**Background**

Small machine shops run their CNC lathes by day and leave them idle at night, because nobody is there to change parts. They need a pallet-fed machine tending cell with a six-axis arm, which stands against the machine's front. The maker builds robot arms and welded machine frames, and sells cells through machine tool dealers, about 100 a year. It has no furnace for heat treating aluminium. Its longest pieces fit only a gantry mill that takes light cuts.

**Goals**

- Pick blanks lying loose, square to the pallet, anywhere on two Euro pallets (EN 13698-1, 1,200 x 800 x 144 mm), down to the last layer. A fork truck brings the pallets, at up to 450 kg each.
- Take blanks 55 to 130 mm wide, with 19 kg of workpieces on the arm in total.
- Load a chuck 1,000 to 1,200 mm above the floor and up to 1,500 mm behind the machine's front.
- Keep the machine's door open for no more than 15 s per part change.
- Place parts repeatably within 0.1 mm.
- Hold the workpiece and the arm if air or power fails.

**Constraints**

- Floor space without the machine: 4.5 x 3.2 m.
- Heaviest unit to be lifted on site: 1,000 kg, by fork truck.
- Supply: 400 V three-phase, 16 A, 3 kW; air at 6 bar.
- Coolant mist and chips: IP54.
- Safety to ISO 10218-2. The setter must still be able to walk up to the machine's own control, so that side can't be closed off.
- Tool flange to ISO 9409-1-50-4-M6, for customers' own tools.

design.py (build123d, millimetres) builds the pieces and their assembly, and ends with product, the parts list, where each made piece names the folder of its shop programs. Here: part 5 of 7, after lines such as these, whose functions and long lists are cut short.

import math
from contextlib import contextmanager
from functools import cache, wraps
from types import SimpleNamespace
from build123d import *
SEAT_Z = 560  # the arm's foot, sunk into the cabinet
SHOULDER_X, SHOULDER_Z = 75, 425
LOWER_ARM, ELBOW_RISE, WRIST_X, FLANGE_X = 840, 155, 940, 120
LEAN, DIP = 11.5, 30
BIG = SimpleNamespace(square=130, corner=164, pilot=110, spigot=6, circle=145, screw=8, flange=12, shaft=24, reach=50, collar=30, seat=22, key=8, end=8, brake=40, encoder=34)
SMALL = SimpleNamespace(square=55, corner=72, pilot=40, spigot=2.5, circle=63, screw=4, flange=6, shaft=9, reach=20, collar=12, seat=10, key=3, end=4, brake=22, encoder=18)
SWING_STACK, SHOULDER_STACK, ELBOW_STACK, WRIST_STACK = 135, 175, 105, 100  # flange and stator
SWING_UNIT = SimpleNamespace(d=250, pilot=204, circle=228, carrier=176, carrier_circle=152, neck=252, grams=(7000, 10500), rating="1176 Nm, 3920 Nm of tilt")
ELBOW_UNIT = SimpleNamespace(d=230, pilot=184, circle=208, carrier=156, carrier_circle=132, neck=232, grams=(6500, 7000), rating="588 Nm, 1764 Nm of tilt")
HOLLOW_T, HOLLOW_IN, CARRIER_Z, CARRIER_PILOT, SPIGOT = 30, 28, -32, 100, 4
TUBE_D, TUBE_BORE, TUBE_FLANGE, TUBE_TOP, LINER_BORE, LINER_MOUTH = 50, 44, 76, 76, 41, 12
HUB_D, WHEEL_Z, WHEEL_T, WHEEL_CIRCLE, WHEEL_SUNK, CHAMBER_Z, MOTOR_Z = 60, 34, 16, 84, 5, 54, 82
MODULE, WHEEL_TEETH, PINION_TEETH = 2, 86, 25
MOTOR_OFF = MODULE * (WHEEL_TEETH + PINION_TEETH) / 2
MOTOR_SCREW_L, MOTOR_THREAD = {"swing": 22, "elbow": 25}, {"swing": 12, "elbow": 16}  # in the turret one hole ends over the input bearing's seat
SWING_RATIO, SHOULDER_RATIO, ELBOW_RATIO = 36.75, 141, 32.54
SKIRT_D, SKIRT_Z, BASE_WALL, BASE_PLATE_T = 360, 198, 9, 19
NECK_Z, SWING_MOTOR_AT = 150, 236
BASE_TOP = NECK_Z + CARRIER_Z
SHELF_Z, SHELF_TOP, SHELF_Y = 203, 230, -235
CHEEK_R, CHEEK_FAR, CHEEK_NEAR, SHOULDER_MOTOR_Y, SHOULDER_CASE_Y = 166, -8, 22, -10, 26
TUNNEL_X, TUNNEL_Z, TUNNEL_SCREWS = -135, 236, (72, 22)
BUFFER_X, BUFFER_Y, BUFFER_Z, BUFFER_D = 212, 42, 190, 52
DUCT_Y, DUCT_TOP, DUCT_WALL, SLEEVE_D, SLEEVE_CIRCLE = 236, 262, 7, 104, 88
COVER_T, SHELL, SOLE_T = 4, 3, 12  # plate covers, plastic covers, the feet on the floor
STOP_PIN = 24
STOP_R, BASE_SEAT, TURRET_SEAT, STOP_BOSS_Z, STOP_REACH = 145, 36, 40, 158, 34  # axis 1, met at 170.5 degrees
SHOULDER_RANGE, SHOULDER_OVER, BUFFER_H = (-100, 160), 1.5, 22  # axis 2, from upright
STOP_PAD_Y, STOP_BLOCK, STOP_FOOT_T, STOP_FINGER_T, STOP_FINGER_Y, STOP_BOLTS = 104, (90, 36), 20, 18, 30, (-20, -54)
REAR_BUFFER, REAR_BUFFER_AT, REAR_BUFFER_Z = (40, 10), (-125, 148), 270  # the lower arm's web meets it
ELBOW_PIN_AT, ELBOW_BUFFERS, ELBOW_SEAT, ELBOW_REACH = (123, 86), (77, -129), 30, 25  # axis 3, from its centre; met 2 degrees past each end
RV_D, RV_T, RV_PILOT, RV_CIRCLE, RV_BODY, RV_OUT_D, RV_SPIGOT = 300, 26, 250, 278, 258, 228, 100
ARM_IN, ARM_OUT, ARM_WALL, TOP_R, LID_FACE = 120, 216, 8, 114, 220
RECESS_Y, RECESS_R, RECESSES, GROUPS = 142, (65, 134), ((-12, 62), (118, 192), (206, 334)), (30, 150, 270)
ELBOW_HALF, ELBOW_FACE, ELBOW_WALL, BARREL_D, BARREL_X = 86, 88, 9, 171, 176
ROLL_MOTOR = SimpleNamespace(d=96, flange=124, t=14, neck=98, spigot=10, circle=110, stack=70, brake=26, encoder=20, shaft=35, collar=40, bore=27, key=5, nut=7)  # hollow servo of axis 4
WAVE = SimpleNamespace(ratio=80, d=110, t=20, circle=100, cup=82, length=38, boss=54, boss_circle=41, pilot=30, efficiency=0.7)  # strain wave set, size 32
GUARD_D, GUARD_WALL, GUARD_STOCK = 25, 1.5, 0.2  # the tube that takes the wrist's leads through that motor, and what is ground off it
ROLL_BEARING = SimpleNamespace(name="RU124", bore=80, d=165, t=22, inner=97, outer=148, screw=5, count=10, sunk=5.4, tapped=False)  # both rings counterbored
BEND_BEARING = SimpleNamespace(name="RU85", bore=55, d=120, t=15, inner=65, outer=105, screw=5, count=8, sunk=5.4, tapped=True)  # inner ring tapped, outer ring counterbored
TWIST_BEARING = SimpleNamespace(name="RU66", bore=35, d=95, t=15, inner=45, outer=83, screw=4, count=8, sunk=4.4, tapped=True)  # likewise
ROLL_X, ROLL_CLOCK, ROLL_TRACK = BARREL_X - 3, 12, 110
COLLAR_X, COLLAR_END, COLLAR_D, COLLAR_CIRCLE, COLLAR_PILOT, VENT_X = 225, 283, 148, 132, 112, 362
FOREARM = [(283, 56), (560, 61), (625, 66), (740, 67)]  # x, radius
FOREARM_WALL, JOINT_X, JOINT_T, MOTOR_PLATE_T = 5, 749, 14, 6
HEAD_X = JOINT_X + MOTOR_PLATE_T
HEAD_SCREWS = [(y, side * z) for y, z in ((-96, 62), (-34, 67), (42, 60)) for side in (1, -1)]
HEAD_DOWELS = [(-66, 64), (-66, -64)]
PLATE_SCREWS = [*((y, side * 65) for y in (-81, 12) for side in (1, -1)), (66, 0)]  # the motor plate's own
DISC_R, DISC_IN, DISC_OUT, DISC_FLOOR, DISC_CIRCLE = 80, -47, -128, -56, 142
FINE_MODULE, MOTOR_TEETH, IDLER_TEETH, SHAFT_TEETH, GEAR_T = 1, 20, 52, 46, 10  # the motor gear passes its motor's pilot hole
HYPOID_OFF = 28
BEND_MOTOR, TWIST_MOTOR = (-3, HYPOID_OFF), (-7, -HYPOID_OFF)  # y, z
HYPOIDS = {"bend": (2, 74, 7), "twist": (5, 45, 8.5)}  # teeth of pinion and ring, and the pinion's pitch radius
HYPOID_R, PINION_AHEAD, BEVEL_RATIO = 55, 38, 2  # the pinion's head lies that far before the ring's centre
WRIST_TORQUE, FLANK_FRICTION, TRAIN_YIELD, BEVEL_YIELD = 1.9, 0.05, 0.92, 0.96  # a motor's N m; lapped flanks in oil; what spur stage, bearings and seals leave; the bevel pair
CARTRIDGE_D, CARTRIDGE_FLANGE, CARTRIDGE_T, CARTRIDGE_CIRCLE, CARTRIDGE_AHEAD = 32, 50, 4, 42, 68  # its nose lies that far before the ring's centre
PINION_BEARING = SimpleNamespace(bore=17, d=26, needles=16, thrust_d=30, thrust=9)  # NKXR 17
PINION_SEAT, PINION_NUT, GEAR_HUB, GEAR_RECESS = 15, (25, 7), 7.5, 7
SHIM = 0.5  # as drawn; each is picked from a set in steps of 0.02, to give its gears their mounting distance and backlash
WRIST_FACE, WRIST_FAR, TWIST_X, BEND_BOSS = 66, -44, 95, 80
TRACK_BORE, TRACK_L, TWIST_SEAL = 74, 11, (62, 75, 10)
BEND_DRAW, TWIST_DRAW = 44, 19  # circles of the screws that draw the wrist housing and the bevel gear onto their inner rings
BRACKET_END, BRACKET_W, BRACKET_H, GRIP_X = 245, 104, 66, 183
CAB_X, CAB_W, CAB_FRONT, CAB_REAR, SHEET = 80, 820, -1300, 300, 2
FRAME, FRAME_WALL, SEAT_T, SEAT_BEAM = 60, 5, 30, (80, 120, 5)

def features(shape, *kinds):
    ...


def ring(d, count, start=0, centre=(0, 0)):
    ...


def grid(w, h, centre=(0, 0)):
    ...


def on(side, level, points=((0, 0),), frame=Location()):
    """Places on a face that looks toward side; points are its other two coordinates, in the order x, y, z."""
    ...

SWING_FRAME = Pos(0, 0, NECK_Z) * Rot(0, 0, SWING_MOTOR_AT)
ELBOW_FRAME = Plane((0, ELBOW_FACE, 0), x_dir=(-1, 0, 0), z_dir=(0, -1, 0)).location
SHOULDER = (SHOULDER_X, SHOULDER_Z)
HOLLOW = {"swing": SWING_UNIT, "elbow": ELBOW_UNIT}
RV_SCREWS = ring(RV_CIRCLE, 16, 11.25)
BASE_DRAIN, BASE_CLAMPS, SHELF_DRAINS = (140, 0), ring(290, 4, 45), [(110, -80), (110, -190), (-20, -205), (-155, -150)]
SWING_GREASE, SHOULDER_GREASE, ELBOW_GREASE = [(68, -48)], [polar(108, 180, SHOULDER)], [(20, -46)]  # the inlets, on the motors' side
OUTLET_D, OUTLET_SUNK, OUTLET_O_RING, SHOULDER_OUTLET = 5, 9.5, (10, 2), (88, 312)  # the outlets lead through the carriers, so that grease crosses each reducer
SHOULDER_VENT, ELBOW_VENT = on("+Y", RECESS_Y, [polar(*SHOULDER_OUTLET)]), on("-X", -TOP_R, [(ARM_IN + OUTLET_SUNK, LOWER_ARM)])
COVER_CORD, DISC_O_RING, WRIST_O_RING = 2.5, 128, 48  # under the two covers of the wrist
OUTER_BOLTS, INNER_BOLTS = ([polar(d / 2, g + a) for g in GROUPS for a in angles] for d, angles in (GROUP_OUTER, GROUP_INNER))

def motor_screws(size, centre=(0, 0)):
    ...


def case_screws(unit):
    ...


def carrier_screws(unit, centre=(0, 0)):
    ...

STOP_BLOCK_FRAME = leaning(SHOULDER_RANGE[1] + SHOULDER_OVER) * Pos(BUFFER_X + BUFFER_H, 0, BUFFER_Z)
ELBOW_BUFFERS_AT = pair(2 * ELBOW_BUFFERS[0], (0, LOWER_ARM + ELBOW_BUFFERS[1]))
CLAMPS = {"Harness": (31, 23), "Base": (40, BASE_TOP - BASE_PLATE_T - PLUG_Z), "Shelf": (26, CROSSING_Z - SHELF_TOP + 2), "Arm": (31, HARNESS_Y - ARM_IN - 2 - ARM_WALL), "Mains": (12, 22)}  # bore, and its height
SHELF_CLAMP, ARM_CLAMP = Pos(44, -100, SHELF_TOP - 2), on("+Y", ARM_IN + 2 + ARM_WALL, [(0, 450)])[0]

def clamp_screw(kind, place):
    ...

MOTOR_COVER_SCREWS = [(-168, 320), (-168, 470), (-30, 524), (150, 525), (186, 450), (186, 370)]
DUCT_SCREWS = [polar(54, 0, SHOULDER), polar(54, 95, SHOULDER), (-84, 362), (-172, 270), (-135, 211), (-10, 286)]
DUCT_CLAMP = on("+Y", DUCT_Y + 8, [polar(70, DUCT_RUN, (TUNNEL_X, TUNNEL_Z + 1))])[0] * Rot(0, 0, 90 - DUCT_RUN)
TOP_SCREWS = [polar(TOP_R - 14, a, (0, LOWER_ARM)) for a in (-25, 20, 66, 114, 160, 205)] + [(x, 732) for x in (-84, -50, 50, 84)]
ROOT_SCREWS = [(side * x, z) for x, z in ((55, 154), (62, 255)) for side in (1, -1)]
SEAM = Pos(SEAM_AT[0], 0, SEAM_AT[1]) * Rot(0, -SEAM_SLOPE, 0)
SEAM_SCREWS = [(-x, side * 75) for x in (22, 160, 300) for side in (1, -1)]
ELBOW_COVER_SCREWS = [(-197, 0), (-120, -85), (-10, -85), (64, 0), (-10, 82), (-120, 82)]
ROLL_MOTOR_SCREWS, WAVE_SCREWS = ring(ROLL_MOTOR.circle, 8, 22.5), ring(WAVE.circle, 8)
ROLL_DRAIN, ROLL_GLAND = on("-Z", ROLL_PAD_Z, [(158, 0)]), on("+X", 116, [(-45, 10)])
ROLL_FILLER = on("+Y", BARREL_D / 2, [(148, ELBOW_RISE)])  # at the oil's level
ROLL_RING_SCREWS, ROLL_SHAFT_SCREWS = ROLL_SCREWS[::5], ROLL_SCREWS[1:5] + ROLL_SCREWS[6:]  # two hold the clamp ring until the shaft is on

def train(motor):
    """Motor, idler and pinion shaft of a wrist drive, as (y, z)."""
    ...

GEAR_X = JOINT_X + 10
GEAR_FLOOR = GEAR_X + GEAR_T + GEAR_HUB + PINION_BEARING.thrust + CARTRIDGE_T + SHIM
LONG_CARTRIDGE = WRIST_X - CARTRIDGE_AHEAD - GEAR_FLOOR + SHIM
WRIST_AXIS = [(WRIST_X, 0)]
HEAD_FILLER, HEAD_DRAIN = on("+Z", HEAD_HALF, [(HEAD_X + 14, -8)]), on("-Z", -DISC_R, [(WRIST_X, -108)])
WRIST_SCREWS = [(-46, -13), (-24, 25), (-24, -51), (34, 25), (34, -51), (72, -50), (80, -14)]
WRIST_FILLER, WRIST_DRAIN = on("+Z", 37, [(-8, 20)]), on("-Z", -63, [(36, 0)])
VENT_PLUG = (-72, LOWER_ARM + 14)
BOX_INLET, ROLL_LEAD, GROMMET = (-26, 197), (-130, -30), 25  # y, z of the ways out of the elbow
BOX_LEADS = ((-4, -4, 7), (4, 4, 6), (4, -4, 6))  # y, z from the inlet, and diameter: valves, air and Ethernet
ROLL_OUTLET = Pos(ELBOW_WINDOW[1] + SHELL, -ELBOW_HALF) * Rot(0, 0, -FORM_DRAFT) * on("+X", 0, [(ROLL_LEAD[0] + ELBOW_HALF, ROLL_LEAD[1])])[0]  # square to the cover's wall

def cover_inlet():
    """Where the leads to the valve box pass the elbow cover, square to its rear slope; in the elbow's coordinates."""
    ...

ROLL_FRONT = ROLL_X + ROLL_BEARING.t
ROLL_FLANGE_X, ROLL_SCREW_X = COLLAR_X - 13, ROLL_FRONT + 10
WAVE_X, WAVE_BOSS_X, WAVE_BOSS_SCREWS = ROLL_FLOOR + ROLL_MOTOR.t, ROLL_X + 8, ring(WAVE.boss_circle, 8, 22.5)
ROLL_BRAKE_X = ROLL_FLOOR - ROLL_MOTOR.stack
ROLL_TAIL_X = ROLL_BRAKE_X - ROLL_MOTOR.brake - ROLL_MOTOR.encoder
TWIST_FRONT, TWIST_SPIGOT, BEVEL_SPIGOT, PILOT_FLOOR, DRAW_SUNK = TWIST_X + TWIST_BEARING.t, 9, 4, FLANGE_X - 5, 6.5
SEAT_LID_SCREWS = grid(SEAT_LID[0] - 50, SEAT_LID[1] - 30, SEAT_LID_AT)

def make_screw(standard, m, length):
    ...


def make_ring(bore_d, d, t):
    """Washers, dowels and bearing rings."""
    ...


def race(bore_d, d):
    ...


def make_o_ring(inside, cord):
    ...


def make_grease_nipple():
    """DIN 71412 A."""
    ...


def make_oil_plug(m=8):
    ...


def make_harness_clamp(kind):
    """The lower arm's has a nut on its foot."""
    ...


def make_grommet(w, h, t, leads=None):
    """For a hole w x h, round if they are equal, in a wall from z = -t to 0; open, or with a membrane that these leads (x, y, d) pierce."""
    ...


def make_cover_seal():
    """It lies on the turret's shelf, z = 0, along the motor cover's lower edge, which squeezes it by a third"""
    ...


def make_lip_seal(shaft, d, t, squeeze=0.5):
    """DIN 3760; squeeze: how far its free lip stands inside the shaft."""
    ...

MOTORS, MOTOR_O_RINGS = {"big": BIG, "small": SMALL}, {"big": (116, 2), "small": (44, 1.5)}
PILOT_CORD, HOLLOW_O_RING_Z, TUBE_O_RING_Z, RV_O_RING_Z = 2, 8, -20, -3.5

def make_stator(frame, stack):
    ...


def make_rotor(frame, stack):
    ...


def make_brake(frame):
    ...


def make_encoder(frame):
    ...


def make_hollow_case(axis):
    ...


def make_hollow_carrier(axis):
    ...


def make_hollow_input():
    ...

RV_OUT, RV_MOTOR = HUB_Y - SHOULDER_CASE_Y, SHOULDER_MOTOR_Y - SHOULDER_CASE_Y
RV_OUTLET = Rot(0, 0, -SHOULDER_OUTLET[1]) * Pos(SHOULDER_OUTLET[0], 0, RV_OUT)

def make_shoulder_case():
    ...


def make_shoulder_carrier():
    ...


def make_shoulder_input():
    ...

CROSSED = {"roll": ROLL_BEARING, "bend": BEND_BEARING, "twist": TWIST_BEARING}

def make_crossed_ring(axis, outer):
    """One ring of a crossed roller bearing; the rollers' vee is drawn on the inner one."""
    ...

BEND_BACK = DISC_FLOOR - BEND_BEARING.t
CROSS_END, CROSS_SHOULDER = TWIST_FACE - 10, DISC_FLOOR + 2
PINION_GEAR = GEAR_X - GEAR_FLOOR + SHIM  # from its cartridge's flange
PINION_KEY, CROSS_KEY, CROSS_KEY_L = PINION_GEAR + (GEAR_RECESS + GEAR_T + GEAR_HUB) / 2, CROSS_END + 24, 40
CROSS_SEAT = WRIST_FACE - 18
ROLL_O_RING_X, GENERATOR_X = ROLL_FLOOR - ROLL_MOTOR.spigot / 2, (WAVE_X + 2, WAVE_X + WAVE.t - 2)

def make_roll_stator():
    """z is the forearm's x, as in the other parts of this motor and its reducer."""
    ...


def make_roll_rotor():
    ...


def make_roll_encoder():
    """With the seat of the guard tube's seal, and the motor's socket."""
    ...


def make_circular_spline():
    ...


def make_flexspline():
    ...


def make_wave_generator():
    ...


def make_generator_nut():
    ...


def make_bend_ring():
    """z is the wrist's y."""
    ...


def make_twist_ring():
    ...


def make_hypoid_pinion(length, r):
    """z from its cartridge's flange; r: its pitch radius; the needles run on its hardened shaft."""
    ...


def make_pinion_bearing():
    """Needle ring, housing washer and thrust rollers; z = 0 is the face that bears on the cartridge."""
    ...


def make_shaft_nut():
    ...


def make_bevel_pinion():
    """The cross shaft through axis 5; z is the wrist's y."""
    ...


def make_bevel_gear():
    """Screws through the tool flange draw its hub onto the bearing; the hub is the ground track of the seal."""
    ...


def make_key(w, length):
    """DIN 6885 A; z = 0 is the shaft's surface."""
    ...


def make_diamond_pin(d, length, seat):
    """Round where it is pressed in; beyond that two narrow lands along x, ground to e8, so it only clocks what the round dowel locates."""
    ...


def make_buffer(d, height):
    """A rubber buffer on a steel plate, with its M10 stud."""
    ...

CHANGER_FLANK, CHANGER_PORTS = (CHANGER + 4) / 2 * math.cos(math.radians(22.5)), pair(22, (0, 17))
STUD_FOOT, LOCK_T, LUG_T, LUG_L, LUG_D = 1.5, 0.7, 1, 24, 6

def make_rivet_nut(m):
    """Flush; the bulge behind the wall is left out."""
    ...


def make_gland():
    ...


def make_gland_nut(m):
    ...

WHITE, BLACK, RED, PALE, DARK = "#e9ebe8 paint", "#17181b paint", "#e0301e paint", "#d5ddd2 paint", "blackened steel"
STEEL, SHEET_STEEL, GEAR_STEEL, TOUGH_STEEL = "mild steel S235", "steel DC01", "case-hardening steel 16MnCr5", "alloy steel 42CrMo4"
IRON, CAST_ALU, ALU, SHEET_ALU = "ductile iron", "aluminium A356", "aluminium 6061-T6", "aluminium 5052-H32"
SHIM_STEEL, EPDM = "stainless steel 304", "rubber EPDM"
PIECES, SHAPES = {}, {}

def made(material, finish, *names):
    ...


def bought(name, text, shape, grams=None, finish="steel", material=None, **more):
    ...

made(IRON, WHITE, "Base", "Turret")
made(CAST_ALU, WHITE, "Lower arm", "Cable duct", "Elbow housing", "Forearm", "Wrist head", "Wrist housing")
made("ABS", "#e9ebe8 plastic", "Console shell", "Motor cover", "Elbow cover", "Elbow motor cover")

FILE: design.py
made(SHEET_ALU, WHITE, "Upper arm cover", "Root cover", "Disc cover", "Wrist cover", "Connector plate", "Deck ring")
made(SHEET_ALU, BLACK, "Bracket cap", "Console face", "Guide tray")
made("PA12", WHITE, "Duct lid")
made("PA12", "black plastic", "Hose ring", "Twin hose ring")
made("PP", "black plastic", "Foot cover")
made("acetal (POM)", "black plastic", "Duct sleeve", "Hose wheel", "Control insert")
made("acetal (POM)", "#d9dcdc plastic", "Hose slider")
made(GEAR_STEEL, "steel", "Centre gear", "Motor pinion", "Motor gear", "Idler gear", "Shaft gear")
made(TOUGH_STEEL, DARK, "Roll shaft", "Roll clamp ring", "Tool flange", "Long cartridge", "Idler pin")
made(TOUGH_STEEL, "steel", "Base stop pin", "Turret stop pin")
made("aluminium 7075-T6", "aluminium", "Finger")
made(TOUGH_STEEL, DARK, "Cable tube", "Guard tube")
made(ALU, "aluminium", "Jaw plate", "Rear rod block", "Wheel axle", "Wheel spacer", "Shell lug")
made(ALU, WHITE, "Wrist motor plate")
made(ALU, "black anodised aluminium", "Seal ring", "Tool adapter", "Gripper bracket", "Hose block", "Mid rod block", "Front rod block")
made("hardened shaft steel", "steel", "Guide rod")
made("FR4", "green plastic", "Valve board")
made(SHEET_ALU, RED, "Box cover", "Box side")
made(SHEET_STEEL, WHITE, "Low side panel", "High side panel", "Rear panel", "Front panel")
made(SHEET_STEEL, BLACK, "Box chassis", "Hose keeper", "Rear deck", "Step deck", "Top deck", "Fence header", "Electrical plate")
made(STEEL, BLACK, "Plinth end", "Plinth side", "Plinth foot", "Cabinet floor", "Short leg", "Tall leg", "Low rail", "High rail", "Cross rail", "Console rail", "Seat beam", "Seat leg", "Arm seat", "Floor duct", "Console back", "Console post", "Console foot")
made(STEEL, BLACK, "Fence post", "Post foot", "Panel stile", "Panel rail", "Short panel rail", "Top rail", "Wide top rail", "Cabinet upright", "Cabinet crossbar", "Kick rail", "Wing bow", "Curtain housing", "Double bracket", "End bracket")
made("PC", "clear", "Wide pane", "Narrow pane", "Cabinet pane", "Wing pane")
made(STEEL, PALE, "Stand leg", "Leg insert", "Leg foot", "Stand shelf", "Side shelf", "Front beam", "Rear beam", "Middle guide", "Stop beam", "Stand rail", "Stand tie")
made(TOUGH_STEEL, DARK, "Stop block", "Elbow stop pin", "Seal track")
made(SHIM_STEEL, "steel", "Cartridge shim", "Bend shim", "Bevel shim")
made(SHEET_STEEL, WHITE, "Service panel")
made(STEEL, BLACK, "Scanner plate")
made(EPDM, "black rubber", "Deck gasket", "Hatch gasket")
made(SHEET_STEEL, BLACK, "Hatch frame", "Wing face")
made(SHEET_ALU, BLACK, "Hatch lid")
made(SHEET_STEEL, BLACK, "Box cheek", "Seat lid", "Pendant holder")
made(EPDM, "black rubber", "Box gasket")
made("acetal (POM)", "black plastic", "Tube liner")
made(STEEL, BLACK, "Switch bracket")
made(STEEL, WHITE, "Panel ledge")

# ================================================================ places, bodies and order of assembly
ARM = Pos(0, 0, SEAT_Z) * Rot(0, 0, 180)
LOWER = ARM * Pos(SHOULDER_X, 0, SHOULDER_Z) * Rot(0, -LEAN, 0)
ELBOW = LOWER * Pos(0, 0, LOWER_ARM) * Rot(0, LEAN + DIP, 0)
FORE = ELBOW * Pos(0, 0, ELBOW_RISE)
WRIST = FORE * Pos(WRIST_X, 0, 0) * Rot(0, -DIP, 0)
TOOL = WRIST * Pos(FLANGE_X, 0, 0)
CABINET = Pos(CAB_X, 0, 0)
AXIAL, SIDEWAYS, FLIP = on("+X", 0)[0], on("+Y", 0)[0], Rot(180, 0, 0)
PLACES, BODIES, JOINS, JOINTS, COUPLES, DRIVES, STOPS, CABLES, MOUNTED, STEPS = {}, {"frame": []}, [], [], [], [], [], [], [], [[]]


def at(frame, *point):
    return [round(v, 3) for v in (frame * Pos(*(point or (0, 0, 0)))).position]


def toward(frame, side="+Z"):
    return [round(v, 5) for v in Plane(on(side, 0, frame=frame)[0]).z_dir]


def copy(name, body, place):
    PLACES.setdefault(name, []).append(place)
    BODIES.setdefault(body, []).append(f"{name}-{len(PLACES[name])}")
    return BODIES[body][-1]


def step(names, way, travel):
    STEPS[-1].append({"put": list(names), **({"from": way, "travel": travel} if STEPS[-1] and way else {})})
    return names


def put(name, body, place, way=None, travel=150):
    return step([copy(name, body, place)], way, travel)[0]


def put_all(name, body, places, way=None, travel=150):
    return step([copy(name, body, place) for place in places], way, travel)


def one_by_one(name, body, places, way, travel):
    return [put(name, body, place, way, travel) for place in places]


def put_unit(parts, way=None, travel=150):
    """The parts of one bought unit, each as (name, body, place)."""
    return step([copy(*part) for part in parts], way, travel)


@contextmanager
def group(name, way=None, travel=300):
    STEPS.append([])
    yield
    steps = STEPS.pop()
    name = f"{name} {sum(map(len, PLACES.values()))}"
    STEPS[-1].append({"group": name, "steps": steps})
    STEPS[-1].append({"put": ["@" + name], **({"from": way, "travel": travel} if way else {})})


def join(kind, first, *others):
    JOINS.extend([first, other, kind] for other in others)


def screws(m, length, body, places, standard="ISO4762", put_in=put_all, travel=5):
    """All that turn or ride on the arm go in with medium thread locker."""
    kind = {"ISO4762": "Screw", "ISO7380": "Button screw", "ISO10642": "Countersunk screw", "ISO4017": "Bolt"}[standard]
    name = bought(f"{kind} M{m}x{length}", f"{standard} M{m}x{length}", lambda: make_screw(standard, m, length), finish=DARK)
    return put_in(name, body, places, toward(places[0]), length + travel)


def buttons(m, length, body, places):
    return screws(m, length, body, places, "ISO7380")


def lock_washer(m, place):
    put(bought(f"Lock washer {m}", f"serrated lock washer DIN 6798 A {m + 0.4}", lambda: make_ring(m + 0.4, m + 5, LOCK_T), material=STEEL), "frame", place, toward(place), 20)


def panel_screws(length, places):
    """The first has a serrated washer, which bites through the paint and earths the panel."""
    lock_washer(5, places[0])
    buttons(5, length, "frame", [places[0] * Pos(0, 0, LOCK_T), *places[1:]])


def o_ring(label, text, inside, cord, body, place):
    return bought(f"{label} O-ring", text, lambda: make_o_ring(inside, cord), None, "black rubber", "rubber NBR"), body, place


def cover_ring(label, inside, body, face):
    put(*o_ring(label, f"O-ring {inside} x {COVER_CORD} NBR", inside, COVER_CORD, body, face * Pos(0, 0, -0.4 * COVER_CORD)), toward(face), 20)


def grease(body, inlet):
    put(bought("Grease nipple", "grease nipple DIN 71412 A M8 x 1.25", make_grease_nipple, material=STEEL), body, inlet, toward(inlet), 20)


def outlet_ring(label, text, body, face):
    return o_ring(f"{label} outlet", text, *OUTLET_O_RING, body, face * Pos(0, 0, -0.4 * OUTLET_O_RING[1]))


def oil_plugs(body, *places):
    for place in places:
        put(bought("Oil plug", "flush hexagon socket screw plug M8, coated with thread sealant", make_oil_plug, finish=DARK, material=STEEL), body, place, toward(place), 20)


def grommet(w, h, t, body, place):
    text = f"cable grommet for a hole of {w} in a wall of {t}"
    put(bought(f"Grommet {w}", text, lambda: make_grommet(w, h, t), None, "black rubber", "rubber NBR"), body, place, toward(place), 20)


def gland(body, place, t):
    """Through a sheet that thick, with its lock nut."""
    name = put(bought("Gland", "cable gland M20", make_gland, 15, "white plastic"), body, place, toward(place), 20)
    put(bought("Gland nut", "lock nut M20 x 1.5", lambda: make_gland_nut(20), 4, "white plastic"), body, place * Pos(0, 0, -t) * FLIP, toward(place, "-Z"), 20)
    return name


def membrane(name, t, place, wall):
    text = f"membrane grommet for three leads, IP65, for a hole of {GROMMET} in a wall of {t}"
    join("press", put(bought(name, text, lambda: make_grommet(GROMMET, GROMMET, t, BOX_LEADS), None, "black rubber", EPDM), "elbow", place, toward(place), 20), wall)


def stop_pin(name, body, face, seat, host):
    pin = put(name, body, face * Pos(0, 0, -seat), toward(face), seat + 10)
    join("press", pin, host)
    return pin


def buffer(name, d, height, body, place):
    put(bought(name, f"rubber buffer {d} x {height} with M10 stud", lambda: make_buffer(d, height), round(d * height / 12), "black rubber"), body, place, toward(place), 30)


def harness_clamp(kind, body, place, length=10):
    text = f"cushioned stand-off cable clamp {CLAMPS[kind][0]}, {CLAMPS[kind][1]} high" + " with a nut M6" * (kind == "Arm")
    put(bought(f"{kind} clamp", text, lambda: make_harness_clamp(kind), 25, "zinc steel", STEEL), body, place, toward(place), 90)
    if kind == "Arm":  # it comes down the arm on the harness, and is screwed on from outside
        STEPS[-1][-1] = {"put": STEPS[-1][-1]["put"], "path": [list(Vector(toward(place, side)) * far) for side, far in (("+Z", 14), ("-Y", 370), ("+Z", 100))]}
        buttons(6, 16, body, [clamp_screw(kind, place) * Pos(0, 0, -ARM_WALL) * FLIP])
    else:
        buttons(6, length, body, [clamp_screw(kind, place) * Pos(0, 0, 2)])


def shaft_shim(bore_d, body, place, way):
    put(bought(f"Shim {bore_d}", f"shim ring DIN 988 {bore_d} x {bore_d + 6} x {SHIM}", lambda: make_ring(bore_d + 0.1, bore_d + 6, SHIM), material=STEEL), body, place, way, 120)


def end_screw(m, length, d, body, place):
    """A wide washer and a screw in a shaft's end."""
    t = {4: 1, 5: 1, 6: 1.5, 8: 3}[m]
    put(bought(f"Washer {m}x{d}", f"washer {m + 0.3} x {d} x {t}", lambda: make_ring(m + 0.3, d, t), material=STEEL), body, place, toward(place), 30)
    screws(m, length, body, [place * Pos(0, 0, t)], "ISO4762" if m == 8 else "ISO7380")


def dowels(d, length, body, places, *hosts):
    for name in put_all(bought(f"Dowel {d}x{length}", f"ISO2338 {d}x{length}", lambda: make_ring(0, d, length)), body, places, toward(places[0]), 40):
        join("press", name, *hosts)


def locate(d, length, seat, body, places, host):
    """A round dowel, and a diamond pin whose lands lie across the line between the two."""
    plain, relieved = places
    dowels(d, length, body, [plain], host)
    line = (relieved.inverse() * plain).position
    pin = bought(f"Diamond pin {d}x{length}", f"hardened and ground diamond locating pin {d} p6 x {length}, relieved and e8 over {length - seat}", lambda: make_diamond_pin(d, length, seat), material=TOUGH_STEEL)
    join("press", put(pin, body, relieved * Rot(0, 0, math.degrees(math.atan2(line.Y, line.X)) + 90), toward(relieved), 40), host)


def rivet_nuts(*tubes, body="frame", side=Location()):
    """Sets a nut in each of the holes that these copies have for one; side turns it to the wall's other face."""
    for tube in tubes:
        name, k = tube.rsplit("-", 1)
        for f in features(SHAPES[name](), "nuts"):
            places = [PLACES[name][int(k) - 1] * p * side for p in f.places]
            nut = bought(f"Rivet nut M{f.m}", f"blind rivet nut M{f.m}, flush head", lambda m=f.m: make_rivet_nut(m), None, "zinc steel", STEEL)
            join("crimp", tube, *put_all(nut, body, places, toward(places[0]), 18))


def key(w, length, body, place):
    put(bought(f"Key {w}x{length}", f"parallel key DIN 6885 A {w} x {w} x {length}", lambda: make_key(w, length), material="steel C45"), body, place, toward(place), 30)


def bearing(number, inner_body, outer_body, place, way):
    bore_d, d, t = {688: (8, 16, 5), 6002: (15, 32, 9), 6004: (20, 42, 12), 6812: (60, 78, 10)}[number]
    text = {6812: "ball bearing 6812, 60 x 78 x 10"}.get(number, f"BEARING {number}")
    inner = bought(f"Bearing {number} inner ring", text, lambda: make_ring(bore_d, race(bore_d, d), t))
    outer = bought(f"Bearing {number} outer ring", text, lambda: make_ring(race(bore_d, d) + 0.6, d, t))
    return put_unit([(inner, inner_body, place), (outer, outer_body, place)], way, 120)


def seal(shaft, d, t, body, place, way, host):
    name = bought(f"Lip seal {shaft}x{d}", f"shaft seal DIN 3760 {shaft} x {d} x {t}", lambda: make_lip_seal(shaft, d, t), finish="black rubber", material="rubber NBR")
    join("press", put(name, body, place, way), host)


def hinge(name, fixed, moving, place, span=None):
    JOINTS.append({"name": name, "type": "hinge", "on": fixed, "moves": moving, "at": at(place), "axis": toward(place), **({"range": span} if span else {})})


def couple(follows, drive, ratio, between, unit=False):
    COUPLES.append({"follows": follows, "drive": drive, "ratio": ratio, "between": between, **({"unit": True} if unit else {})})


def motor(axis, body, place, spin=0, plug=0, way=None):
    """A servo with its brake and encoder; spin turns its shaft, plug its socket."""
    label, frame, stack, rating, grams = {"swing": ("Swing", "big", SWING_STACK, "2.5 kW 8 Nm", 11800), "shoulder": ("Shoulder", "big", SHOULDER_STACK, "4.5 kW 14.3 Nm", 15400), "elbow": ("Elbow", "big", ELBOW_STACK, "1.9 kW 6 Nm", 8900)}.get(axis, ("Wrist", "small", WRIST_STACK, f"0.6 kW {WRIST_TORQUE} Nm", 1950))
    text, size = f"AC servo motor 200 V {rating} at 3000 rpm, {5000 if frame == 'big' else 6000} rpm at most, with shaft seal, O-ring, 24 V brake and absolute encoder", MOTORS[frame]
    inside, cord = MOTOR_O_RINGS[frame]
    parts = [(bought(f"{label} stator", text, lambda: make_stator(frame, stack), 0.6 * grams, "black paint"), body, place),
             (bought(f"{label} rotor", text, lambda: make_rotor(frame, stack), 0.22 * grams), f"{axis} rotor", place * Rot(0, 0, spin)),
             (bought(f"{label} brake", text, lambda: make_brake(frame), 0.15 * grams, "dark grey paint"), body, place * Pos(0, 0, -stack)),
             (bought(f"{label} encoder", text, lambda: make_encoder(frame), 0.03 * grams, "red plastic" if frame == "big" else "black plastic"), body, place * Pos(0, 0, -stack - size.brake) * Rot(0, 0, plug)),
             o_ring(f"{label} motor", text, inside, cord, body, place * Pos(0, 0, -0.4 * cord))]
    hinge(f"{axis} rotor", body, f"{axis} rotor", place)
    return put_unit(parts, way, 300)[:2]


def drive(joint, by, rated, peak, speed, **more):
    """rated: the motor's torque times the ratio, less the gearing's losses (15% in a cycloidal reducer), and no more than the reducer's rating; peak: the controller's limit."""
    DRIVES.append({"joint": joint, "by": by, "rated": rated, "peak": peak, "speed": speed, "brake": True, **more})


def main_bearings(label, text, body, frame, d, out, levels, seal_z, pilot, pilot_z):
    """The angular contact pair and the lip seal inside a cycloidal reducer, and the O-ring on its pilot."""
    races = bought(f"{label} main bearing", text, lambda: make_ring(d + 0.1, out, 12), d * 2.5)
    lips = bought(f"{label} reducer seal", text, lambda: make_lip_seal(d, out, 8, 1), 40, "black rubber", "rubber NBR")
    return [*((races, body, frame * Pos(0, 0, z)) for z in levels), (lips, body, frame * Pos(0, 0, seal_z)), o_ring(f"{label} reducer", text, pilot - 1.8 * PILOT_CORD, PILOT_CORD, body, frame * Pos(0, 0, pilot_z))]


def hollow_joint(axis, housing, body, other, frame, output, ratio, plug, rating):
    """Axes 1 and 3: motor, spur stage and hollow cycloidal reducer, all in one housing; output: the frame as the carrier has it."""
    label, out, unit = axis.title(), toward(frame, "-Z"), HOLLOW[axis]
    text = f"hollow cycloidal reducer {ratio}:1, {unit.rating}, with main bearings, seals and a grease outlet in its carrier"
    seal(TUBE_D, 65, 7, body, frame * Pos(0, 0, CHAMBER_Z + 18) * FLIP, out, housing)
    inner, outer = bearing(6812, f"{axis} input", body, frame * Pos(0, 0, CHAMBER_Z), out)
    with group(f"{axis} reducer", out):
        case, carrier, hub, *_ = put_unit([(bought(f"{label} reducer case", text, lambda: make_hollow_case(axis), unit.grams[0], DARK), body, frame), (bought(f"{label} reducer carrier", text, lambda: make_hollow_carrier(axis), unit.grams[1]), other, output),
                                           (bought(f"{label} reducer input", text, make_hollow_input, 1000), f"{axis} input", frame), *main_bearings(label, text, body, frame, unit.carrier, unit.carrier + 16, (-19, 10), -28, unit.pilot, HOLLOW_O_RING_Z),
                                           o_ring(f"{label} tube", text, TUBE_D - 0.2 * PILOT_CORD, PILOT_CORD, other, frame * Pos(0, 0, TUBE_O_RING_Z)), outlet_ring(label, text, other, on("-Z", CARRIER_Z, [(unit.carrier_circle / 2, 0)], output)[0])])
        wheel = put("Centre gear", f"{axis} input", frame * Pos(0, 0, WHEEL_Z), toward(frame))
        screws(5, 16, f"{axis} input", on("+Z", WHEEL_Z + WHEEL_T - WHEEL_SUNK, ring(WHEEL_CIRCLE, 6), frame))
    join("press", outer, housing)
    join("press", inner, hub)
    screws(8, 35, body, on("-Z", 9 - HOLLOW_T, case_screws(unit), frame))
    with group(f"{axis} tube", out, 150):
        join("press", put("Cable tube", other, frame), put("Tube liner", other, frame, toward(frame)))
    face = frame * Pos(MOTOR_OFF, 0, MOTOR_Z) * FLIP * Rot(0, 0, SWING_MOTOR_AT * (axis == "swing"))
    spin = -SWING_MOTOR_AT * (axis == "swing")  # a gap of the pinion faces the wheel
    with group(f"{axis} motor", toward(frame)):
        by = motor(axis, body, face, spin, plug)
        pinion = put("Motor pinion", f"{axis} rotor", face * Pos(0, 0, BIG.reach - BIG.seat) * Rot(0, 0, spin), out, 40)
        end_screw(8, 20, 32, f"{axis} rotor", face * Pos(0, 0, BIG.reach))
    screws(8, MOTOR_SCREW_L[axis], body, on("-Z", -BIG.flange, motor_screws(BIG), face))
    hinge(f"{axis} input", body, f"{axis} input", frame)
    couple(f"{axis} input", axis, -ratio, [hub, carrier], unit=True)
    couple(f"{axis} rotor", f"{axis} input", WHEEL_TEETH / PINION_TEETH, [pinion, wheel])
    drive(axis, by, *rating)


def crossed_bearing(axis, inner_body, outer_body, place, way):
    b = CROSSED[axis]
    text = f"sealed crossed roller bearing {b.name}, {b.bore} x {b.d} x {b.t}, inner ring {'tapped' if b.tapped else 'counterbored'} and outer ring counterbored for {b.count} M{b.screw}"
    grams = 0.0058 * (b.d**2 - b.bore**2) * b.t / 2
    return put_unit([(bought(f"{axis.title()} bearing inner ring", text, lambda: make_crossed_ring(axis, False), round(0.8 * grams)), inner_body, place),
                     (bought(f"{axis.title()} bearing outer ring", text, lambda: make_crossed_ring(axis, True), round(1.2 * grams), DARK), outer_body, place)], way)


def hypoid_ratio(axis):
    return HYPOIDS[axis][1] / HYPOIDS[axis][0]


def spiral_angles(axis):
    """Of pinion and ring, in radians: the offset parts them, and both have one normal pitch."""
    contact = math.hypot(PINION_AHEAD, HYPOID_OFF)
    offset = math.asin(HYPOID_OFF / contact)
    crown = math.atan((math.cos(offset) - contact / (hypoid_ratio(axis) * HYPOIDS[axis][2])) / math.sin(offset))
    return crown + offset, crown


def wrist_rating(axis):
    """N m at the joint from the motor's rated torque, after the sliding of the hypoid flanks."""
    pinion, crown = (1 + FLANK_FRICTION * math.tan(angle) for angle in spiral_angles(axis))
    bevels = BEVEL_RATIO * BEVEL_YIELD if axis == "twist" else 1
    return math.floor(WRIST_TORQUE * SHAFT_TEETH / MOTOR_TEETH * hypoid_ratio(axis) * bevels * crown / pinion * TRAIN_YIELD)


def hypoid(axis):
    (few, many, r), (pinion, crown) = HYPOIDS[axis], spiral_angles(axis)
    sizes = f"{few} and {many} teeth of normal module {2 * r * math.cos(pinion) / few:.1f}, spiral angles {math.degrees(pinion):.0f} and {math.degrees(crown):.0f} degrees, offset {HYPOID_OFF}"
    return f"hypoid reducer gear set {hypoid_ratio(axis):g}:1, {sizes}, lapped pair for axis {dict(bend=5, twist=6)[axis]}"


def pinion_bearing(shaft, body, face):
    b = PINION_BEARING
    text = f"needle roller and axial roller bearing NKXR 17, {b.bore} x {b.d} x {b.needles + b.thrust}, 16 kN of thrust"
    return put_unit([(bought("Pinion bearing", text, make_pinion_bearing, 40), body, face), (bought("Pinion bearing washer", text, lambda: make_ring(b.bore, b.thrust_d, 3), 11), shaft, face * Pos(0, 0, b.thrust - 3))], toward(face), 60)[0]


def pinion_drive(axis, body, floor, length, spin):
    """A hypoid pinion in its cartridge, with its spur gear; the nut preloads the two thrust bearings against the pinion's collar."""
    shaft, back, place = f"{axis} pinion", toward(floor, "-Z"), floor * Pos(0, 0, -SHIM)
    turned_to = place * Rot(0, 0, spin)
    with group(f"{axis} cartridge", back, length + 90):
        cartridge = put("Long cartridge", body, place)
        put("Cartridge shim", body, place, toward(place), length + 10)
        front = pinion_bearing(shaft, body, place * Pos(0, 0, length))
        pinion = put(bought(f"{axis.title()} hypoid pinion", hypoid(axis), lambda: make_hypoid_pinion(length, HYPOIDS[axis][2]), round(130 + 1.8 * length)), shaft, turned_to, toward(place), length + 50)
        rear = pinion_bearing(shaft, body, place * Pos(0, 0, -CARTRIDGE_T) * FLIP)
        key(5, 10, shaft, on("+X", PINION_SEAT / 2, [(0, PINION_KEY)], turned_to)[0])
    join("press", cartridge, front, rear)
    screws(4, 14, body, on("-Z", -CARTRIDGE_T, ring(CARTRIDGE_CIRCLE, 4, 45), place))
    gear = put("Shaft gear", shaft, turned_to * Pos(0, 0, PINION_GEAR), back, 40)
    put(bought("Shaft nut", f"self-locking slotted shaft nut M{PINION_SEAT} x 1, {PINION_NUT[0]} x {PINION_NUT[1]}", make_shaft_nut, material=STEEL), shaft, place * Pos(0, 0, PINION_GEAR + GEAR_RECESS) * FLIP, back, 40)
    hinge(shaft, body, shaft, place)
    return pinion, gear


def small_motor(axis, body, face):
    """It goes in and comes out with its gear on, and leaves its plate in place."""
    back = toward(face, "-Z")
    with group(f"{axis} motor", back, 60):
        by = motor(axis, body, face)
        gear = put("Motor gear", f"{axis} rotor", face * Pos(0, 0, SMALL.reach - SMALL.seat), toward(face), 30)
        end_screw(4, 10, 14, f"{axis} rotor", face * Pos(0, 0, SMALL.reach))
    put_all(bought("Washer M4", "ISO7089 M4", lambda: make_ring(4.3, 9, 0.8)), body, on("-Z", -SMALL.flange, motor_screws(SMALL), face), back, 20)
    screws(4, 12, body, on("-Z", -SMALL.flange - 0.8, motor_screws(SMALL), face))
    return by, gear

def build_wrist_housing():
    near, far, ahead = toward(WRIST, "+Y"), toward(WRIST, "-Y"), toward(WRIST, "+X")
    bevels, along, cross = f"spiral bevel reducer gear set {BEVEL_RATIO}:1, lapped pair", WRIST * AXIAL, WRIST * SIDEWAYS
    housing = put("Wrist housing", "wrist", WRIST)
    join("press", put("Seal track", "wrist", cross * Pos(0, 0, DISC_FLOOR), far, 30), housing)
    pinion = put(bought("Bevel pinion shaft", bevels, make_bevel_pinion, 380), "cross shaft", cross, near, 200)
    shaft_shim(15, "cross shaft", cross * Pos(0, 0, CROSS_SHOULDER), far)  # these two place the bevel pinion, and take up the bearings' play
    shaft_shim(20, "cross shaft", cross * Pos(0, 0, CROSS_SEAT - SHIM), near)
    for number, y, way in ((6002, CROSS_SHOULDER - 9, far), (6004, CROSS_SEAT, near)):
        inner, outer = bearing(number, "cross shaft", "wrist", cross * Pos(0, 0, y), way)
        join("press", inner, pinion)
        join("press", outer, housing)
    end_screw(6, 12, 25, "cross shaft", cross * Pos(0, 0, WRIST_FACE - 6))
    shaft_shim(15, "cross shaft", cross * Pos(0, 0, CROSS_SHOULDER - 9 - SHIM), far)
    key(5, CROSS_KEY_L, "cross shaft", on("+X", 7.5, [(0, CROSS_KEY)], cross)[0])
    with group("flange", ahead):  # the bearing's outer ring pushes the seal home
        gear = put(bought("Bevel gear", bevels, make_bevel_gear, 880), "flange", along)
        seal(*TWIST_SEAL, "wrist", along * Pos(0, 0, TWIST_X) * FLIP, ahead, housing)
        put("Bevel shim", "flange", along * Pos(0, 0, TWIST_X - SHIM), ahead)
        crossed_bearing("twist", "flange", "wrist", along * Pos(0, 0, TWIST_X), ahead)
        put("Tool flange", "flange", along, ahead)
        screws(4, 18, "flange", on("+Z", FLANGE_X - 4.5, ring(TWIST_BEARING.inner, 8, 22.5), along))
        screws(6, 25, "flange", on("+Z", PILOT_FLOOR - DRAW_SUNK, ring(TWIST_DRAW, 4), along))
    oil_plugs("wrist", *(WRIST * place for place in WRIST_FILLER + WRIST_DRAIN))
    screws(4, 18, "wrist", on("+Z", TWIST_FRONT - TWIST_BEARING.sunk, ring(TWIST_BEARING.outer, 8, 22.5), along))
    cover_ring("Wrist cover", WRIST_O_RING, "wrist", cross * Pos(0, 0, WRIST_FACE))
    put("Wrist cover", "wrist", WRIST, near)
    screws(4, 12, "wrist", on("+Y", WRIST_FACE + COVER_T, WRIST_SCREWS, WRIST))
    hinge("twist", "wrist", "flange", along, [-270, 270])
    hinge("cross shaft", "wrist", "cross shaft", cross)
    couple("cross shaft", "twist", -BEVEL_RATIO, [pinion, gear], unit=True)


def build_wrist():
    near, far, back, cross = toward(FORE, "+Y"), toward(FORE, "-Y"), toward(FORE, "-X"), WRIST * SIDEWAYS
    head = put("Wrist head", "forearm", FORE)
    centre = FORE * Pos(WRIST_X, 0, 0) * SIDEWAYS
    crossed_bearing("bend", "wrist", "forearm", centre * Pos(0, 0, DISC_FLOOR) * FLIP, far)
    PLACES["Bend bearing inner ring"][0] = cross * Pos(0, 0, DISC_FLOOR) * FLIP
    screws(5, 18, "forearm", on("-Z", BEND_BACK + BEND_BEARING.sunk, ring(BEND_BEARING.outer, 8, 22.5), centre))
    seal(BEND_BOSS, BEND_BOSS + 10, 5, "forearm", centre * Pos(0, 0, DISC_IN) * FLIP, near, head)
    with group("wrist housing", near):
        build_wrist_housing()
    put("Bend shim", "wrist", cross * Pos(0, 0, BEND_BACK - SHIM), far)
    rings = {"bend": put(bought("Bend ring gear", hypoid("bend"), make_bend_ring, 520), "wrist", cross, far)}
    screws(5, 16, "wrist", on("-Z", BEND_BACK - 5, ring(BEND_BEARING.inner, 8, 22.5), cross))
    screws(5, 30, "wrist", on("-Z", BEND_BACK - 5, ring(BEND_DRAW, 8), cross))
    rings["twist"] = put(bought("Twist ring gear", hypoid("twist"), make_twist_ring, 700), "cross shaft", cross, far)
    end_screw(6, 12, 25, "cross shaft", cross * Pos(0, 0, CROSS_END) * FLIP)
    hinge("bend", "forearm", "wrist", cross, [DIP - 140, DIP + 140])  # the bare wrist's range; with the double gripper the safety board stops it 115 degrees from straight
    idlers = {}
    for axis, centres, joint in (("bend", train(BEND_MOTOR), "bend"), ("twist", train(TWIST_MOTOR), "cross shaft")):
        _, idler, shaft = on("+X", GEAR_FLOOR, centres, FORE)
        pinion, gear = pinion_drive(axis, "forearm", shaft, LONG_CARTRIDGE, 0)
        pin, seat = put("Idler pin", "forearm", idler * FLIP, back, 60), idler * Pos(0, 0, GEAR_X - GEAR_FLOOR)
        with group(f"{axis} idler", back, 60):
            idlers[axis] = put("Idler gear", f"{axis} idler", seat * Rot(0, 0, 180 / IDLER_TEETH))
            for z in (5, 0):
                inner, outer = bearing(688, "forearm", f"{axis} idler", seat * Pos(0, 0, z), back)
                join("press", outer, idlers[axis])
        end_screw(5, 45, 10, "forearm", seat * FLIP)
        hinge(f"{axis} idler", "forearm", f"{axis} idler", idler)
        couple(f"{axis} pinion", joint, hypoid_ratio(axis), [pinion, rings[axis]], unit=True)
        couple(f"{axis} idler", f"{axis} pinion", -SHAFT_TEETH / IDLER_TEETH, [idlers[axis], gear])
    cover_ring("Disc cover", DISC_O_RING, "forearm", on("-Y", DISC_OUT, WRIST_AXIS, FORE)[0])
    put("Disc cover", "forearm", FORE, far)
    screws(4, 12, "forearm", on("-Y", DISC_OUT - COVER_T, ring(DISC_CIRCLE, 8, 22.5, WRIST_AXIS[0]), FORE))
    locate(6, 24, 10, "forearm", on("-X", HEAD_X + 10, HEAD_DOWELS, FORE), head)
    put("Wrist motor plate", "forearm", FORE, back)
    screws(4, 16, "forearm", on("-X", JOINT_X, PLATE_SCREWS, FORE), "ISO10642")
    for axis, spot, limits, more in (("bend", BEND_MOTOR, (200, 420), {}), ("twist", TWIST_MOTOR, (110, 720), {"with": "bend"})):
        by, gear = small_motor(axis, "forearm", on("+X", JOINT_X, [spot], FORE)[0])
        couple(f"{axis} rotor", f"{axis} idler", -IDLER_TEETH / MOTOR_TEETH, [gear, idlers[axis]])
        drive(axis, by, wrist_rating(axis), *limits, **more)
    oil_plugs("forearm", *(FORE * place for place in HEAD_FILLER + HEAD_DRAIN))


def roll_drive(along, ahead):
    """Axis 4: a hollow servo and a strain wave set, in line with the forearm; they go into the elbow's nose from the front."""
    m, neck = ROLL_MOTOR, ROLL_MOTOR.neck - 1.8 * PILOT_CORD
    text = f"hollow-shaft AC servo motor 200 V 0.6 kW {WRIST_TORQUE} Nm at 3000 rpm, 6000 rpm at most, bore {m.bore}, with shaft seals, O-ring, 24 V brake and absolute encoder"
    wave = f"strain wave reducer set size 32, {WAVE.ratio}:1, 153 Nm, 395 Nm peak, 7000 rpm in oil"
    with group("roll motor", ahead):
        by = put_unit([(bought("Roll stator", text, make_roll_stator, 1900, "black paint"), "elbow", along), (bought("Roll rotor", text, make_roll_rotor, 650), "roll rotor", along),
                       (bought("Roll brake", text, lambda: make_ring(m.collar + 0.4, m.d - 2, m.brake), 480, "dark grey paint"), "elbow", along * Pos(0, 0, ROLL_BRAKE_X - m.brake)),
                       (bought("Roll encoder", text, make_roll_encoder, 140, "black plastic"), "elbow", along),
                       (bought("Roll motor seal", text, lambda: make_lip_seal(GUARD_D, 35, 7), 5, "black rubber", "rubber NBR"), "elbow", along * Pos(0, 0, ROLL_TAIL_X)),
                       o_ring("Roll motor", text, neck, PILOT_CORD, "elbow", along * Pos(0, 0, ROLL_O_RING_X))])[:2]
        generator = put(bought("Wave generator", wave, make_wave_generator, 330), "roll rotor", along, ahead, 60)
        put(bought("Generator nut", f"self-locking slotted shaft nut M{m.shaft} x 1.5, {m.shaft + 13} x {m.nut}", make_generator_nut, material=STEEL), "roll rotor", along * Pos(0, 0, GENERATOR_X[1]), ahead, 30)
    screws(5, 20, "elbow", on("+Z", WAVE_X - 6, ROLL_MOTOR_SCREWS, along))
    put(bought("Circular spline", wave, make_circular_spline, 520), "elbow", along, ahead)
    screws(5, 30, "elbow", on("+Z", WAVE_X + WAVE.t, WAVE_SCREWS, along))
    cup = put(bought("Flexspline", wave, make_flexspline, 240), "forearm", along, ahead)
    hinge("roll rotor", "elbow", "roll rotor", along)
    couple("roll rotor", "roll", -WAVE.ratio, [generator, cup], unit=True)
    drive("roll", by, math.floor(WRIST_TORQUE * WAVE.ratio * WAVE.efficiency), 200, 420)


def build_elbow():
    far, ahead, along = toward(ELBOW, "-Y"), toward(ELBOW, "+X"), FORE * AXIAL
    housing = put("Elbow housing", "elbow", ELBOW)
    stop_pin("Elbow stop pin", "elbow", on("+Y", ELBOW_FACE, [ELBOW_PIN_AT], ELBOW)[0], ELBOW_SEAT, housing)
    grease("elbow", *on("-Y", ELBOW_FACE - MOTOR_Z, ELBOW_GREASE, ELBOW))
    hollow_joint("elbow", housing, "elbow", "lower arm", ELBOW * ELBOW_FRAME, LOWER * Pos(0, 0, LOWER_ARM) * ELBOW_FRAME, ELBOW_RATIO, 180, (570, 1300, 265))
    roll_drive(along, ahead)
    with group("roll bearing", ahead):
        crossed_bearing("roll", "forearm", "elbow", along * Pos(0, 0, ROLL_X) * Rot(0, 0, ROLL_CLOCK - 180 / ROLL_BEARING.count), None)
        put("Roll clamp ring", "forearm", along, toward(ELBOW, "-X"))
        screws(5, 25, "forearm", on("+Z", ROLL_FRONT - ROLL_BEARING.sunk, ROLL_RING_SCREWS, along))
    with group("seal ring", ahead):
        holder = put("Seal ring", "elbow", along)
        seal(ROLL_TRACK, 130, 8, "elbow", along * Pos(0, 0, ROLL_FLANGE_X - 2) * FLIP, ahead, holder)
    screws(5, 40, "elbow", on("+Z", ROLL_FLANGE_X - 11, ring(ROLL_BEARING.outer, 10, ROLL_CLOCK), along))
    with group("roll shaft", ahead):
        join("glue", put("Roll shaft", "forearm", along), put("Guard tube", "forearm", along, toward(ELBOW, "-X"), 40))  # retaining compound, which also seals it
    screws(5, 40, "forearm", on("+Z", ROLL_SCREW_X, ROLL_SHAFT_SCREWS, along))
    screws(6, 25, "forearm", on("+Z", ROLL_FRONT, WAVE_BOSS_SCREWS, along))
    put(bought("Gland", "cable gland M20", make_gland, 15, "white plastic"), "elbow", ELBOW * ROLL_GLAND[0], ahead, 20)
    oil_plugs("elbow", *(ELBOW * place for place in ROLL_FILLER + ROLL_DRAIN))
    hinge("roll", "elbow", "forearm", along, [-200, 200])
    with group("elbow motor cover", far, 150):
        put("Elbow motor cover", "elbow", ELBOW)
        gland("elbow", ELBOW * ROLL_OUTLET * Pos(0, 0, 0.2), SHELL + 0.2)  # on a formed wall
    screws(5, 12, "elbow", on("-Y", -ELBOW_HALF - SHELL, ELBOW_COVER_SCREWS, ELBOW))
    with group("elbow cover", toward(ELBOW * SEAM)):
        cover = put("Elbow cover", "elbow", ELBOW * SEAM)
        membrane("Cover grommet", SHELL, ELBOW * cover_inlet() * Pos(0, 0, -SHELL) * Rot(0, 180, 0), cover)
    screws(5, 12, "elbow", on("+Z", SHELL, SEAM_SCREWS, ELBOW * SEAM))


def build_shoulder():
    near, far = toward(ARM, "+Y"), toward(ARM, "-Y")
    with group("turret"):
        turret = put("Turret", "turret", ARM)
        stop_pin("Turret stop pin", "turret", on("-Z", STOP_BOSS_Z, [(STOP_R, 0)], ARM)[0], TURRET_SEAT, turret)
        grease("turret", *on("+Z", SHELF_TOP - 1, SWING_GREASE, ARM))
        grease("turret", *on("-Y", CHEEK_FAR + 2, SHOULDER_GREASE, ARM))
        hollow_joint("swing", turret, "turret", "frame", ARM * SWING_FRAME, ARM * SWING_FRAME, SWING_RATIO, 90, (855, 2400, 210))
        harness_clamp("Shelf", "turret", ARM * SHELF_CLAMP)
        buffer("Shoulder buffer", BUFFER_D, BUFFER_H, "turret", on("+X", BUFFER_X, [(BUFFER_Y, BUFFER_Z)], ARM)[0])
        buffer("Rear buffer", *REAR_BUFFER, "turret", on("+Z", REAR_BUFFER_Z, [REAR_BUFFER_AT], ARM)[0])
    hinge("swing", "frame", "turret", ARM, [-170, 170])
    text, fixed, moving = f"cycloidal reducer {SHOULDER_RATIO}:1, 1600 Nm, with main bearings, seals and a grease outlet in its carrier", on("+Y", SHOULDER_CASE_Y, [SHOULDER], ARM)[0], on("+Y", SHOULDER_CASE_Y, frame=LOWER)[0]
    _, carrier, gear, *_ = put_unit([(bought("Shoulder reducer case", text, make_shoulder_case, 9000, DARK), "turret", fixed), (bought("Shoulder reducer carrier", text, make_shoulder_carrier, 13000), "lower arm", moving),
                                     (bought("Shoulder reducer input", text, make_shoulder_input, 600), "shoulder rotor", fixed), *main_bearings("Shoulder", text, "turret", fixed, RV_OUT_D, RV_OUT_D + 18, (2, 32), 48, RV_PILOT, RV_O_RING_Z),
                                     outlet_ring("Shoulder", text, "lower arm", moving * RV_OUTLET)], near)
    screws(8, 35, "turret", on("+Z", RV_T - 9, RV_SCREWS, fixed), travel=220)
    face = fixed * Pos(0, 0, RV_MOTOR)
    drive("shoulder", motor("shoulder", "turret", face, plug=90, way=far), 1600, 2800, 210)
    screws(8, 25, "turret", on("-Z", -BIG.flange, motor_screws(BIG), face))
    hinge("shoulder", "turret", "lower arm", moving, [LEAN + end for end in SHOULDER_RANGE])  # the arm's own range; in the cell the safety board's zones keep it off deck, base and fence
    couple("shoulder rotor", "shoulder", -SHOULDER_RATIO, [gear, carrier], unit=True)
    sponge = bought("Cover seal", "self-adhesive closed-cell EPDM sponge strip 10 x 17, 680 long", make_cover_seal, 15, "black rubber", "foam")
    join("glue", put(sponge, "turret", ARM * Pos(0, 0, SHELF_TOP + 1) * Rot(1, 0, 0), [0, 0, 1], 20), turret)
    put("Motor cover", "turret", ARM, far, 300)
    screws(5, 12, "turret", on("-Y", CHEEK_FAR - SHELL, MOTOR_COVER_SCREWS, ARM))
    with group("lower arm", near, 200):
        arm = put("Lower arm", "lower arm", LOWER)
        oil_plugs("lower arm", *(LOWER * place for place in SHOULDER_VENT + ELBOW_VENT))
        put("Stop block", "lower arm", LOWER * STOP_BLOCK_FRAME, far)
        screws(12, 35, "lower arm", on("-Y", STOP_PAD_Y - STOP_FOOT_T + 8, [(x, 0) for x in STOP_BOLTS], LOWER * STOP_BLOCK_FRAME))
        for face in on("-Y", ARM_IN, ELBOW_BUFFERS_AT, LOWER):
            pin = stop_pin("Elbow stop pin", "lower arm", face, ELBOW_SEAT, arm)
            join("press", put(bought("Elbow buffer", "hard rubber sleeve 23 x 40 x 24", lambda: make_ring(STOP_PIN - 1, 40, 24), 25, "black rubber", "rubber NBR"), "lower arm", face, far, 40), pin)
        harness_clamp("Arm", "lower arm", LOWER * ARM_CLAMP)
    screws(10, 60, "lower arm", on("+Y", RECESS_Y - 12, OUTER_BOLTS, LOWER))
    screws(12, 60, "lower arm", on("+Y", RECESS_Y - 14, INNER_BOLTS, LOWER))
    put("Root cover", "lower arm", LOWER, near)
    screws(5, 12, "lower arm", on("+Y", LID_FACE + COVER_T, ROOT_SCREWS, LOWER))
    with group("duct", near):
        put("Cable duct", "turret", ARM)
        put("Duct sleeve", "turret", on("-Y", DUCT_Y, [SHOULDER], ARM)[0], far)
        screws(5, 20, "turret", on("+Y", DUCT_Y + 8, ring(SLEEVE_CIRCLE, 3, 50, SHOULDER), ARM))
    screws(6, 18, "turret", on("+Y", DUCT_Y + 8, grid(*TUNNEL_SCREWS, (TUNNEL_X, TUNNEL_Z)), ARM), travel=60)
    harness_clamp("Harness", "turret", ARM * DUCT_CLAMP)
    put("Duct lid", "turret", ARM, near)
    screws(5, 12, "turret", on("+Y", DUCT_TOP + COVER_T, DUCT_SCREWS, ARM))


def build_arm():
    """Axes 1 to 3 are zeroed by a gauge pin through their reamed holes; then 4, 5 and 6 by a precision level on wrist cover, flange and bracket."""
    near, far = toward(ARM, "+Y"), toward(ARM, "-Y")
    with group("shoulder", [0, 0, 1]):
        build_shoulder()
    screws(10, 30, "frame", on("-Z", BASE_TOP - BASE_PLATE_T, carrier_screws(SWING_UNIT), ARM * Rot(0, 0, SWING_MOTOR_AT)), put_in=one_by_one, travel=200)
    with group("seat lid"):
        put("Seat lid", "frame", Pos(0, 0, SEAT_Z))
        gland("frame", on("-Z", SEAT_Z - SEAT_T - SHEET, [(-BASE_DRAIN[0], 0)])[0], SHEET)
    STEPS[-1][-1]["path"] = [[0, 0, -40], [700, 0, 0]]
    buttons(5, 10, "frame", on("-Z", SEAT_Z - SEAT_T - SHEET, SEAT_LID_SCREWS))
    with group("elbow", far):
        build_elbow()
    screws(10, 35, "lower arm", on("+Y", ARM_IN + 18, carrier_screws(ELBOW_UNIT, (0, LOWER_ARM)), LOWER))
    hinge("elbow", "lower arm", "elbow", ELBOW * SIDEWAYS, [-190 - LEAN - DIP, 80 - LEAN - DIP])  # against the lower arm; with axis 2 the forearm sweeps 458 degrees and more
    put("Upper arm cover", "lower arm", LOWER, near)
    screws(5, 12, "lower arm", on("+Y", LID_FACE + COVER_T, TOP_SCREWS, LOWER))
    buttons(8, 10, "lower arm", on("+Y", LID_FACE + COVER_T, [VENT_PLUG], LOWER))
    put("Forearm", "forearm", FORE, toward(FORE, "+X"))
    screws(6, 70, "forearm", on("+X", COLLAR_END, ring(COLLAR_CIRCLE, 12, 15), FORE), put_in=one_by_one)
    with group("wrist", toward(FORE, "+X")):  # its two motors are plugged in before the tube's mouth, on the slack of their coiled leads
        build_wrist()
    screws(6, 30, "forearm", on("-X", JOINT_X - JOINT_T, HEAD_SCREWS, FORE), put_in=one_by_one)
    oil_plugs("forearm", *on("+Z", FOREARM[0][1] + 7, [(VENT_X, 0)], FORE))  # the vent; it seals in its thread, and needs no seat


GRIPPER_SEATS = (("upper", TOOL * Pos(GRIP_X, 0, BRACKET_H / 2), 0), ("lower", TOOL * Pos(GRIP_X, 0, -BRACKET_H / 2) * FLIP, 90))


def air_ports(seat, turn):
    """The two elbows on a changer, swivelled toward the hose."""
    return [port * Rot(0, 0, swivel) for swivel, port in zip((230, 180) if turn else (90, 90), on("+Y", CHANGER_FLANK, CHANGER_PORTS, seat))]
